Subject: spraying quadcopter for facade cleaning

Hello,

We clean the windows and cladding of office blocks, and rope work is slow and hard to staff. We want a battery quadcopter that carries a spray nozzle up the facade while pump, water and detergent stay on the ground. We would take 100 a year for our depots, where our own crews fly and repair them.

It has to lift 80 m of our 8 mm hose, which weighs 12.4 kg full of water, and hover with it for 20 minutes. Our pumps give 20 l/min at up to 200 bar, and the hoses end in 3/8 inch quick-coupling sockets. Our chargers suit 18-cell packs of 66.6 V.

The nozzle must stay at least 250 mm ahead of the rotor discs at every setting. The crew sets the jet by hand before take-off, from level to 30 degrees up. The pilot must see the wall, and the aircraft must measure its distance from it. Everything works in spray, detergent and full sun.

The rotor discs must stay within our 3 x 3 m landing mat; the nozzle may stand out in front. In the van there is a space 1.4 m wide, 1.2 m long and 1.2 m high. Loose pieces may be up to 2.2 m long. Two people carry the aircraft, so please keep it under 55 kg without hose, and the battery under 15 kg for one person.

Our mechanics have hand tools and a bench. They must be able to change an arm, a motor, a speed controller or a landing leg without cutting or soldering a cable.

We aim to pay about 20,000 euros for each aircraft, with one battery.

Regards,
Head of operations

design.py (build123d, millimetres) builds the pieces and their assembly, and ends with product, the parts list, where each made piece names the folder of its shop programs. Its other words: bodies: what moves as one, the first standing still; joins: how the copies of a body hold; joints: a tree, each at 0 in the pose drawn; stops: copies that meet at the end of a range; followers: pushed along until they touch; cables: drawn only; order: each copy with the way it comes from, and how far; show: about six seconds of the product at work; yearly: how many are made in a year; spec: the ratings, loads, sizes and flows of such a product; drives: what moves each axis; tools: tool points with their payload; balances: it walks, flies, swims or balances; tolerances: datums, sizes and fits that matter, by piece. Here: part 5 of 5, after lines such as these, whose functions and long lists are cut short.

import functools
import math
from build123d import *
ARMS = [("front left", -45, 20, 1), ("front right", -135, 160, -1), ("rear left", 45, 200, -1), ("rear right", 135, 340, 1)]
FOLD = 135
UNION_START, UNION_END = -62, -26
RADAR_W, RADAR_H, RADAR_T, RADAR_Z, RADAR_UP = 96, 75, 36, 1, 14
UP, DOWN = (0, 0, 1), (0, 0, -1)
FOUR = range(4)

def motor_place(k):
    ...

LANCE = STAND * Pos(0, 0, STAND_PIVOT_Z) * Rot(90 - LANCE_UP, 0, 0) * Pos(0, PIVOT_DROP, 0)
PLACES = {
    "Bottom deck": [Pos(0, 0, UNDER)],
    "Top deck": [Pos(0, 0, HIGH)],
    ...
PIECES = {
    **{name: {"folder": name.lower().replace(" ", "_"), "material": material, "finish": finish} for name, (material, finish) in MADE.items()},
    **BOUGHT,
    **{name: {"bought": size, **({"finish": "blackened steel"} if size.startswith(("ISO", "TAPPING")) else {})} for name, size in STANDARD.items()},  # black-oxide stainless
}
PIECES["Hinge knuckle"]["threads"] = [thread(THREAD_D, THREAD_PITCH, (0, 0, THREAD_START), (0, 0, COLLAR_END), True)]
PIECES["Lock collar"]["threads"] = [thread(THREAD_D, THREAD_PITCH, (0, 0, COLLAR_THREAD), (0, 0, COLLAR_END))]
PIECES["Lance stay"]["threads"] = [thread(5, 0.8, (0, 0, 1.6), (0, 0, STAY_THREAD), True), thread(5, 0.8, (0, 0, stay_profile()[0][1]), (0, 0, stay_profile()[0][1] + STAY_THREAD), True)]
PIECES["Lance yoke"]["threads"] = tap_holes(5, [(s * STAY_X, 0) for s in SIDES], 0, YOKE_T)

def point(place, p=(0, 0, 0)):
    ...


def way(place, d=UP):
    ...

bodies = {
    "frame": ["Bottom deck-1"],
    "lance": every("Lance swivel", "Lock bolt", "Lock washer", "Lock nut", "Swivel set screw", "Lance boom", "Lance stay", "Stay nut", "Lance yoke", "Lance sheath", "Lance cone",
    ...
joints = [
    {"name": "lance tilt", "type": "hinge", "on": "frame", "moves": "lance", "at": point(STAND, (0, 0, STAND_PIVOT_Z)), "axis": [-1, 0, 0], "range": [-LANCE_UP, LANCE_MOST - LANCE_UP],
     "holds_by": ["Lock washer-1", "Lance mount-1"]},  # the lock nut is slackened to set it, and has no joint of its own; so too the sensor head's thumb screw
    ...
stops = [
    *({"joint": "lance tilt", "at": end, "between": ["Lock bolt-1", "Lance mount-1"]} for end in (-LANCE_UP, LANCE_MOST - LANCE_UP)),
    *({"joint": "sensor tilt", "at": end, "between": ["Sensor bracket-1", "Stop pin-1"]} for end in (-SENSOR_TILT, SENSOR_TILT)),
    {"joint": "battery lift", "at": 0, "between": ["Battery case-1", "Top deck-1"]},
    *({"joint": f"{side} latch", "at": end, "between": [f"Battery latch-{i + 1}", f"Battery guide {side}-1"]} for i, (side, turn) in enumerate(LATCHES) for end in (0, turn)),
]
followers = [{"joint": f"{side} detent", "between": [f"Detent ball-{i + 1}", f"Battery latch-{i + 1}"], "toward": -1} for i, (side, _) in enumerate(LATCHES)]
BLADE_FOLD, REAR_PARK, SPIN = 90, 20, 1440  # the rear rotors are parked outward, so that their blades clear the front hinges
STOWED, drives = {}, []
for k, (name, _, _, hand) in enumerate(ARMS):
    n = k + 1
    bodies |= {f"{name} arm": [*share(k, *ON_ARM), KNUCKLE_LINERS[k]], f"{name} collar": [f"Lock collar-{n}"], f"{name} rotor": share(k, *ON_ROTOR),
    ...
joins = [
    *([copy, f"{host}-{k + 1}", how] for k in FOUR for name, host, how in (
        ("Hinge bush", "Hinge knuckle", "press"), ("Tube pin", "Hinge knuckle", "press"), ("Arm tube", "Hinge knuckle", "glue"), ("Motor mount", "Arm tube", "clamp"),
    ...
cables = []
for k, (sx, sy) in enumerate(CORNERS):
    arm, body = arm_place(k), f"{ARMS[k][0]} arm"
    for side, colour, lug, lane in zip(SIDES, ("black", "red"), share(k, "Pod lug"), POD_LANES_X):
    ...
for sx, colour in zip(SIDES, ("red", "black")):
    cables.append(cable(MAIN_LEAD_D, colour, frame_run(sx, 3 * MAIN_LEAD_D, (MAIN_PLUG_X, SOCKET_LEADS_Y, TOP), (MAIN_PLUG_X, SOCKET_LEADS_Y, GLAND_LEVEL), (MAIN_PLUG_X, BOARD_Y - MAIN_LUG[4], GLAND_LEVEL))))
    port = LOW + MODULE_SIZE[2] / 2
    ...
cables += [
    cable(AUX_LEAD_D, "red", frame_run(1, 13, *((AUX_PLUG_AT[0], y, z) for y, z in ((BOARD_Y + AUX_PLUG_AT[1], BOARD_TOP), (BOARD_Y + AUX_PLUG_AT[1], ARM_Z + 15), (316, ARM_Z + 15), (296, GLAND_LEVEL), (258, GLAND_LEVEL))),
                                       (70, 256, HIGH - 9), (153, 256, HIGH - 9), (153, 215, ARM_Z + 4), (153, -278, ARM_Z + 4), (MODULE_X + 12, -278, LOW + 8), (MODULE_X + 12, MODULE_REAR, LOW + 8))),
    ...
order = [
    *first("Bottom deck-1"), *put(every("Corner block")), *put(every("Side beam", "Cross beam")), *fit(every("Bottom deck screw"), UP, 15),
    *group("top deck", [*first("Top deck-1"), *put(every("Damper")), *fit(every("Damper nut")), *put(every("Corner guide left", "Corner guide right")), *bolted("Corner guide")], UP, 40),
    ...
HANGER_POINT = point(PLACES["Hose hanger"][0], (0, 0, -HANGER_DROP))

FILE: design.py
product = {
    "name": "Window-cleaning quadcopter",
    "yearly": 100,
    "pieces": PIECES,
    "bodies": bodies,
    "joins": joins,
    "joints": joints,
    "stops": stops,
    "followers": followers,
    "drives": drives,
    # the dowels' holes are drilled and reamed through deck and block in one pass, once the frame is screwed tight; its pieces then stay a set
    "tolerances": {"together": [["Bottom deck", "Corner block"], ["Top deck", "Corner block"]]},
    # 80 m of filled 8 mm hose, at 0.155 kg/m, hang from the hanger by the hose's own grip and snap hook; a slack loop runs on to the coupling
    "tools": [{"on": "Hose hanger-1", "at": HANGER_POINT, "payload_kg": 12.4},
              {"on": "Nozzle-1", "at": point(PLACES["Nozzle"][0], (0, 0, 11)), "payload_kg": 0}],
    "balances": True,
    "cables": cables,
    "order": order,
    "show": [
        {"move": {"lance tilt": -20, "sensor tilt": -RADAR_UP}, "seconds": 1},  # set by hand, while the rotors stand
        {"move": {f"{name} rotor": hand * SPIN for name, _, _, hand in ARMS}, "seconds": 3, "steady": True},
        {"move": STOWED, "seconds": 1},
        {"move": {f"{name} fold": FOLD for name, *_ in ARMS}, "seconds": 2},
    ],
    "spec": {
        "grams": 46400,
        "volts": 66.6,
        "watts": 6000,
        "run_hours": 0.35,  # with a fifth of the pack in reserve
        "flows": [{"of": "water", "bar": 200, "in": point(LANCE, (0, 0, UNION_START + 3)), "out": point(PLACES["Nozzle"][0], (0, 0, 5)), "bore": 4}],
        "loads": [*({"on": f"Motor mount-{k + 1}", "newtons": 430, "way": list(UP), "at": point(motor_place(k))} for k in FOUR),  # peak thrust
                  {"on": "Nozzle-1", "newtons": 67, "way": way(LANCE, DOWN)}, {"in": "Lance tube-1", "bar": 200},  # recoil at 200 bar
                  {"on": "Hose hanger-1", "newtons": 255, "way": list(DOWN), "at": HANGER_POINT}, {"on": "Inlet coupling-1", "newtons": 120, "way": list(DOWN)}],  # the hose at 2.1 g, and a tug on the coupling
    },
}
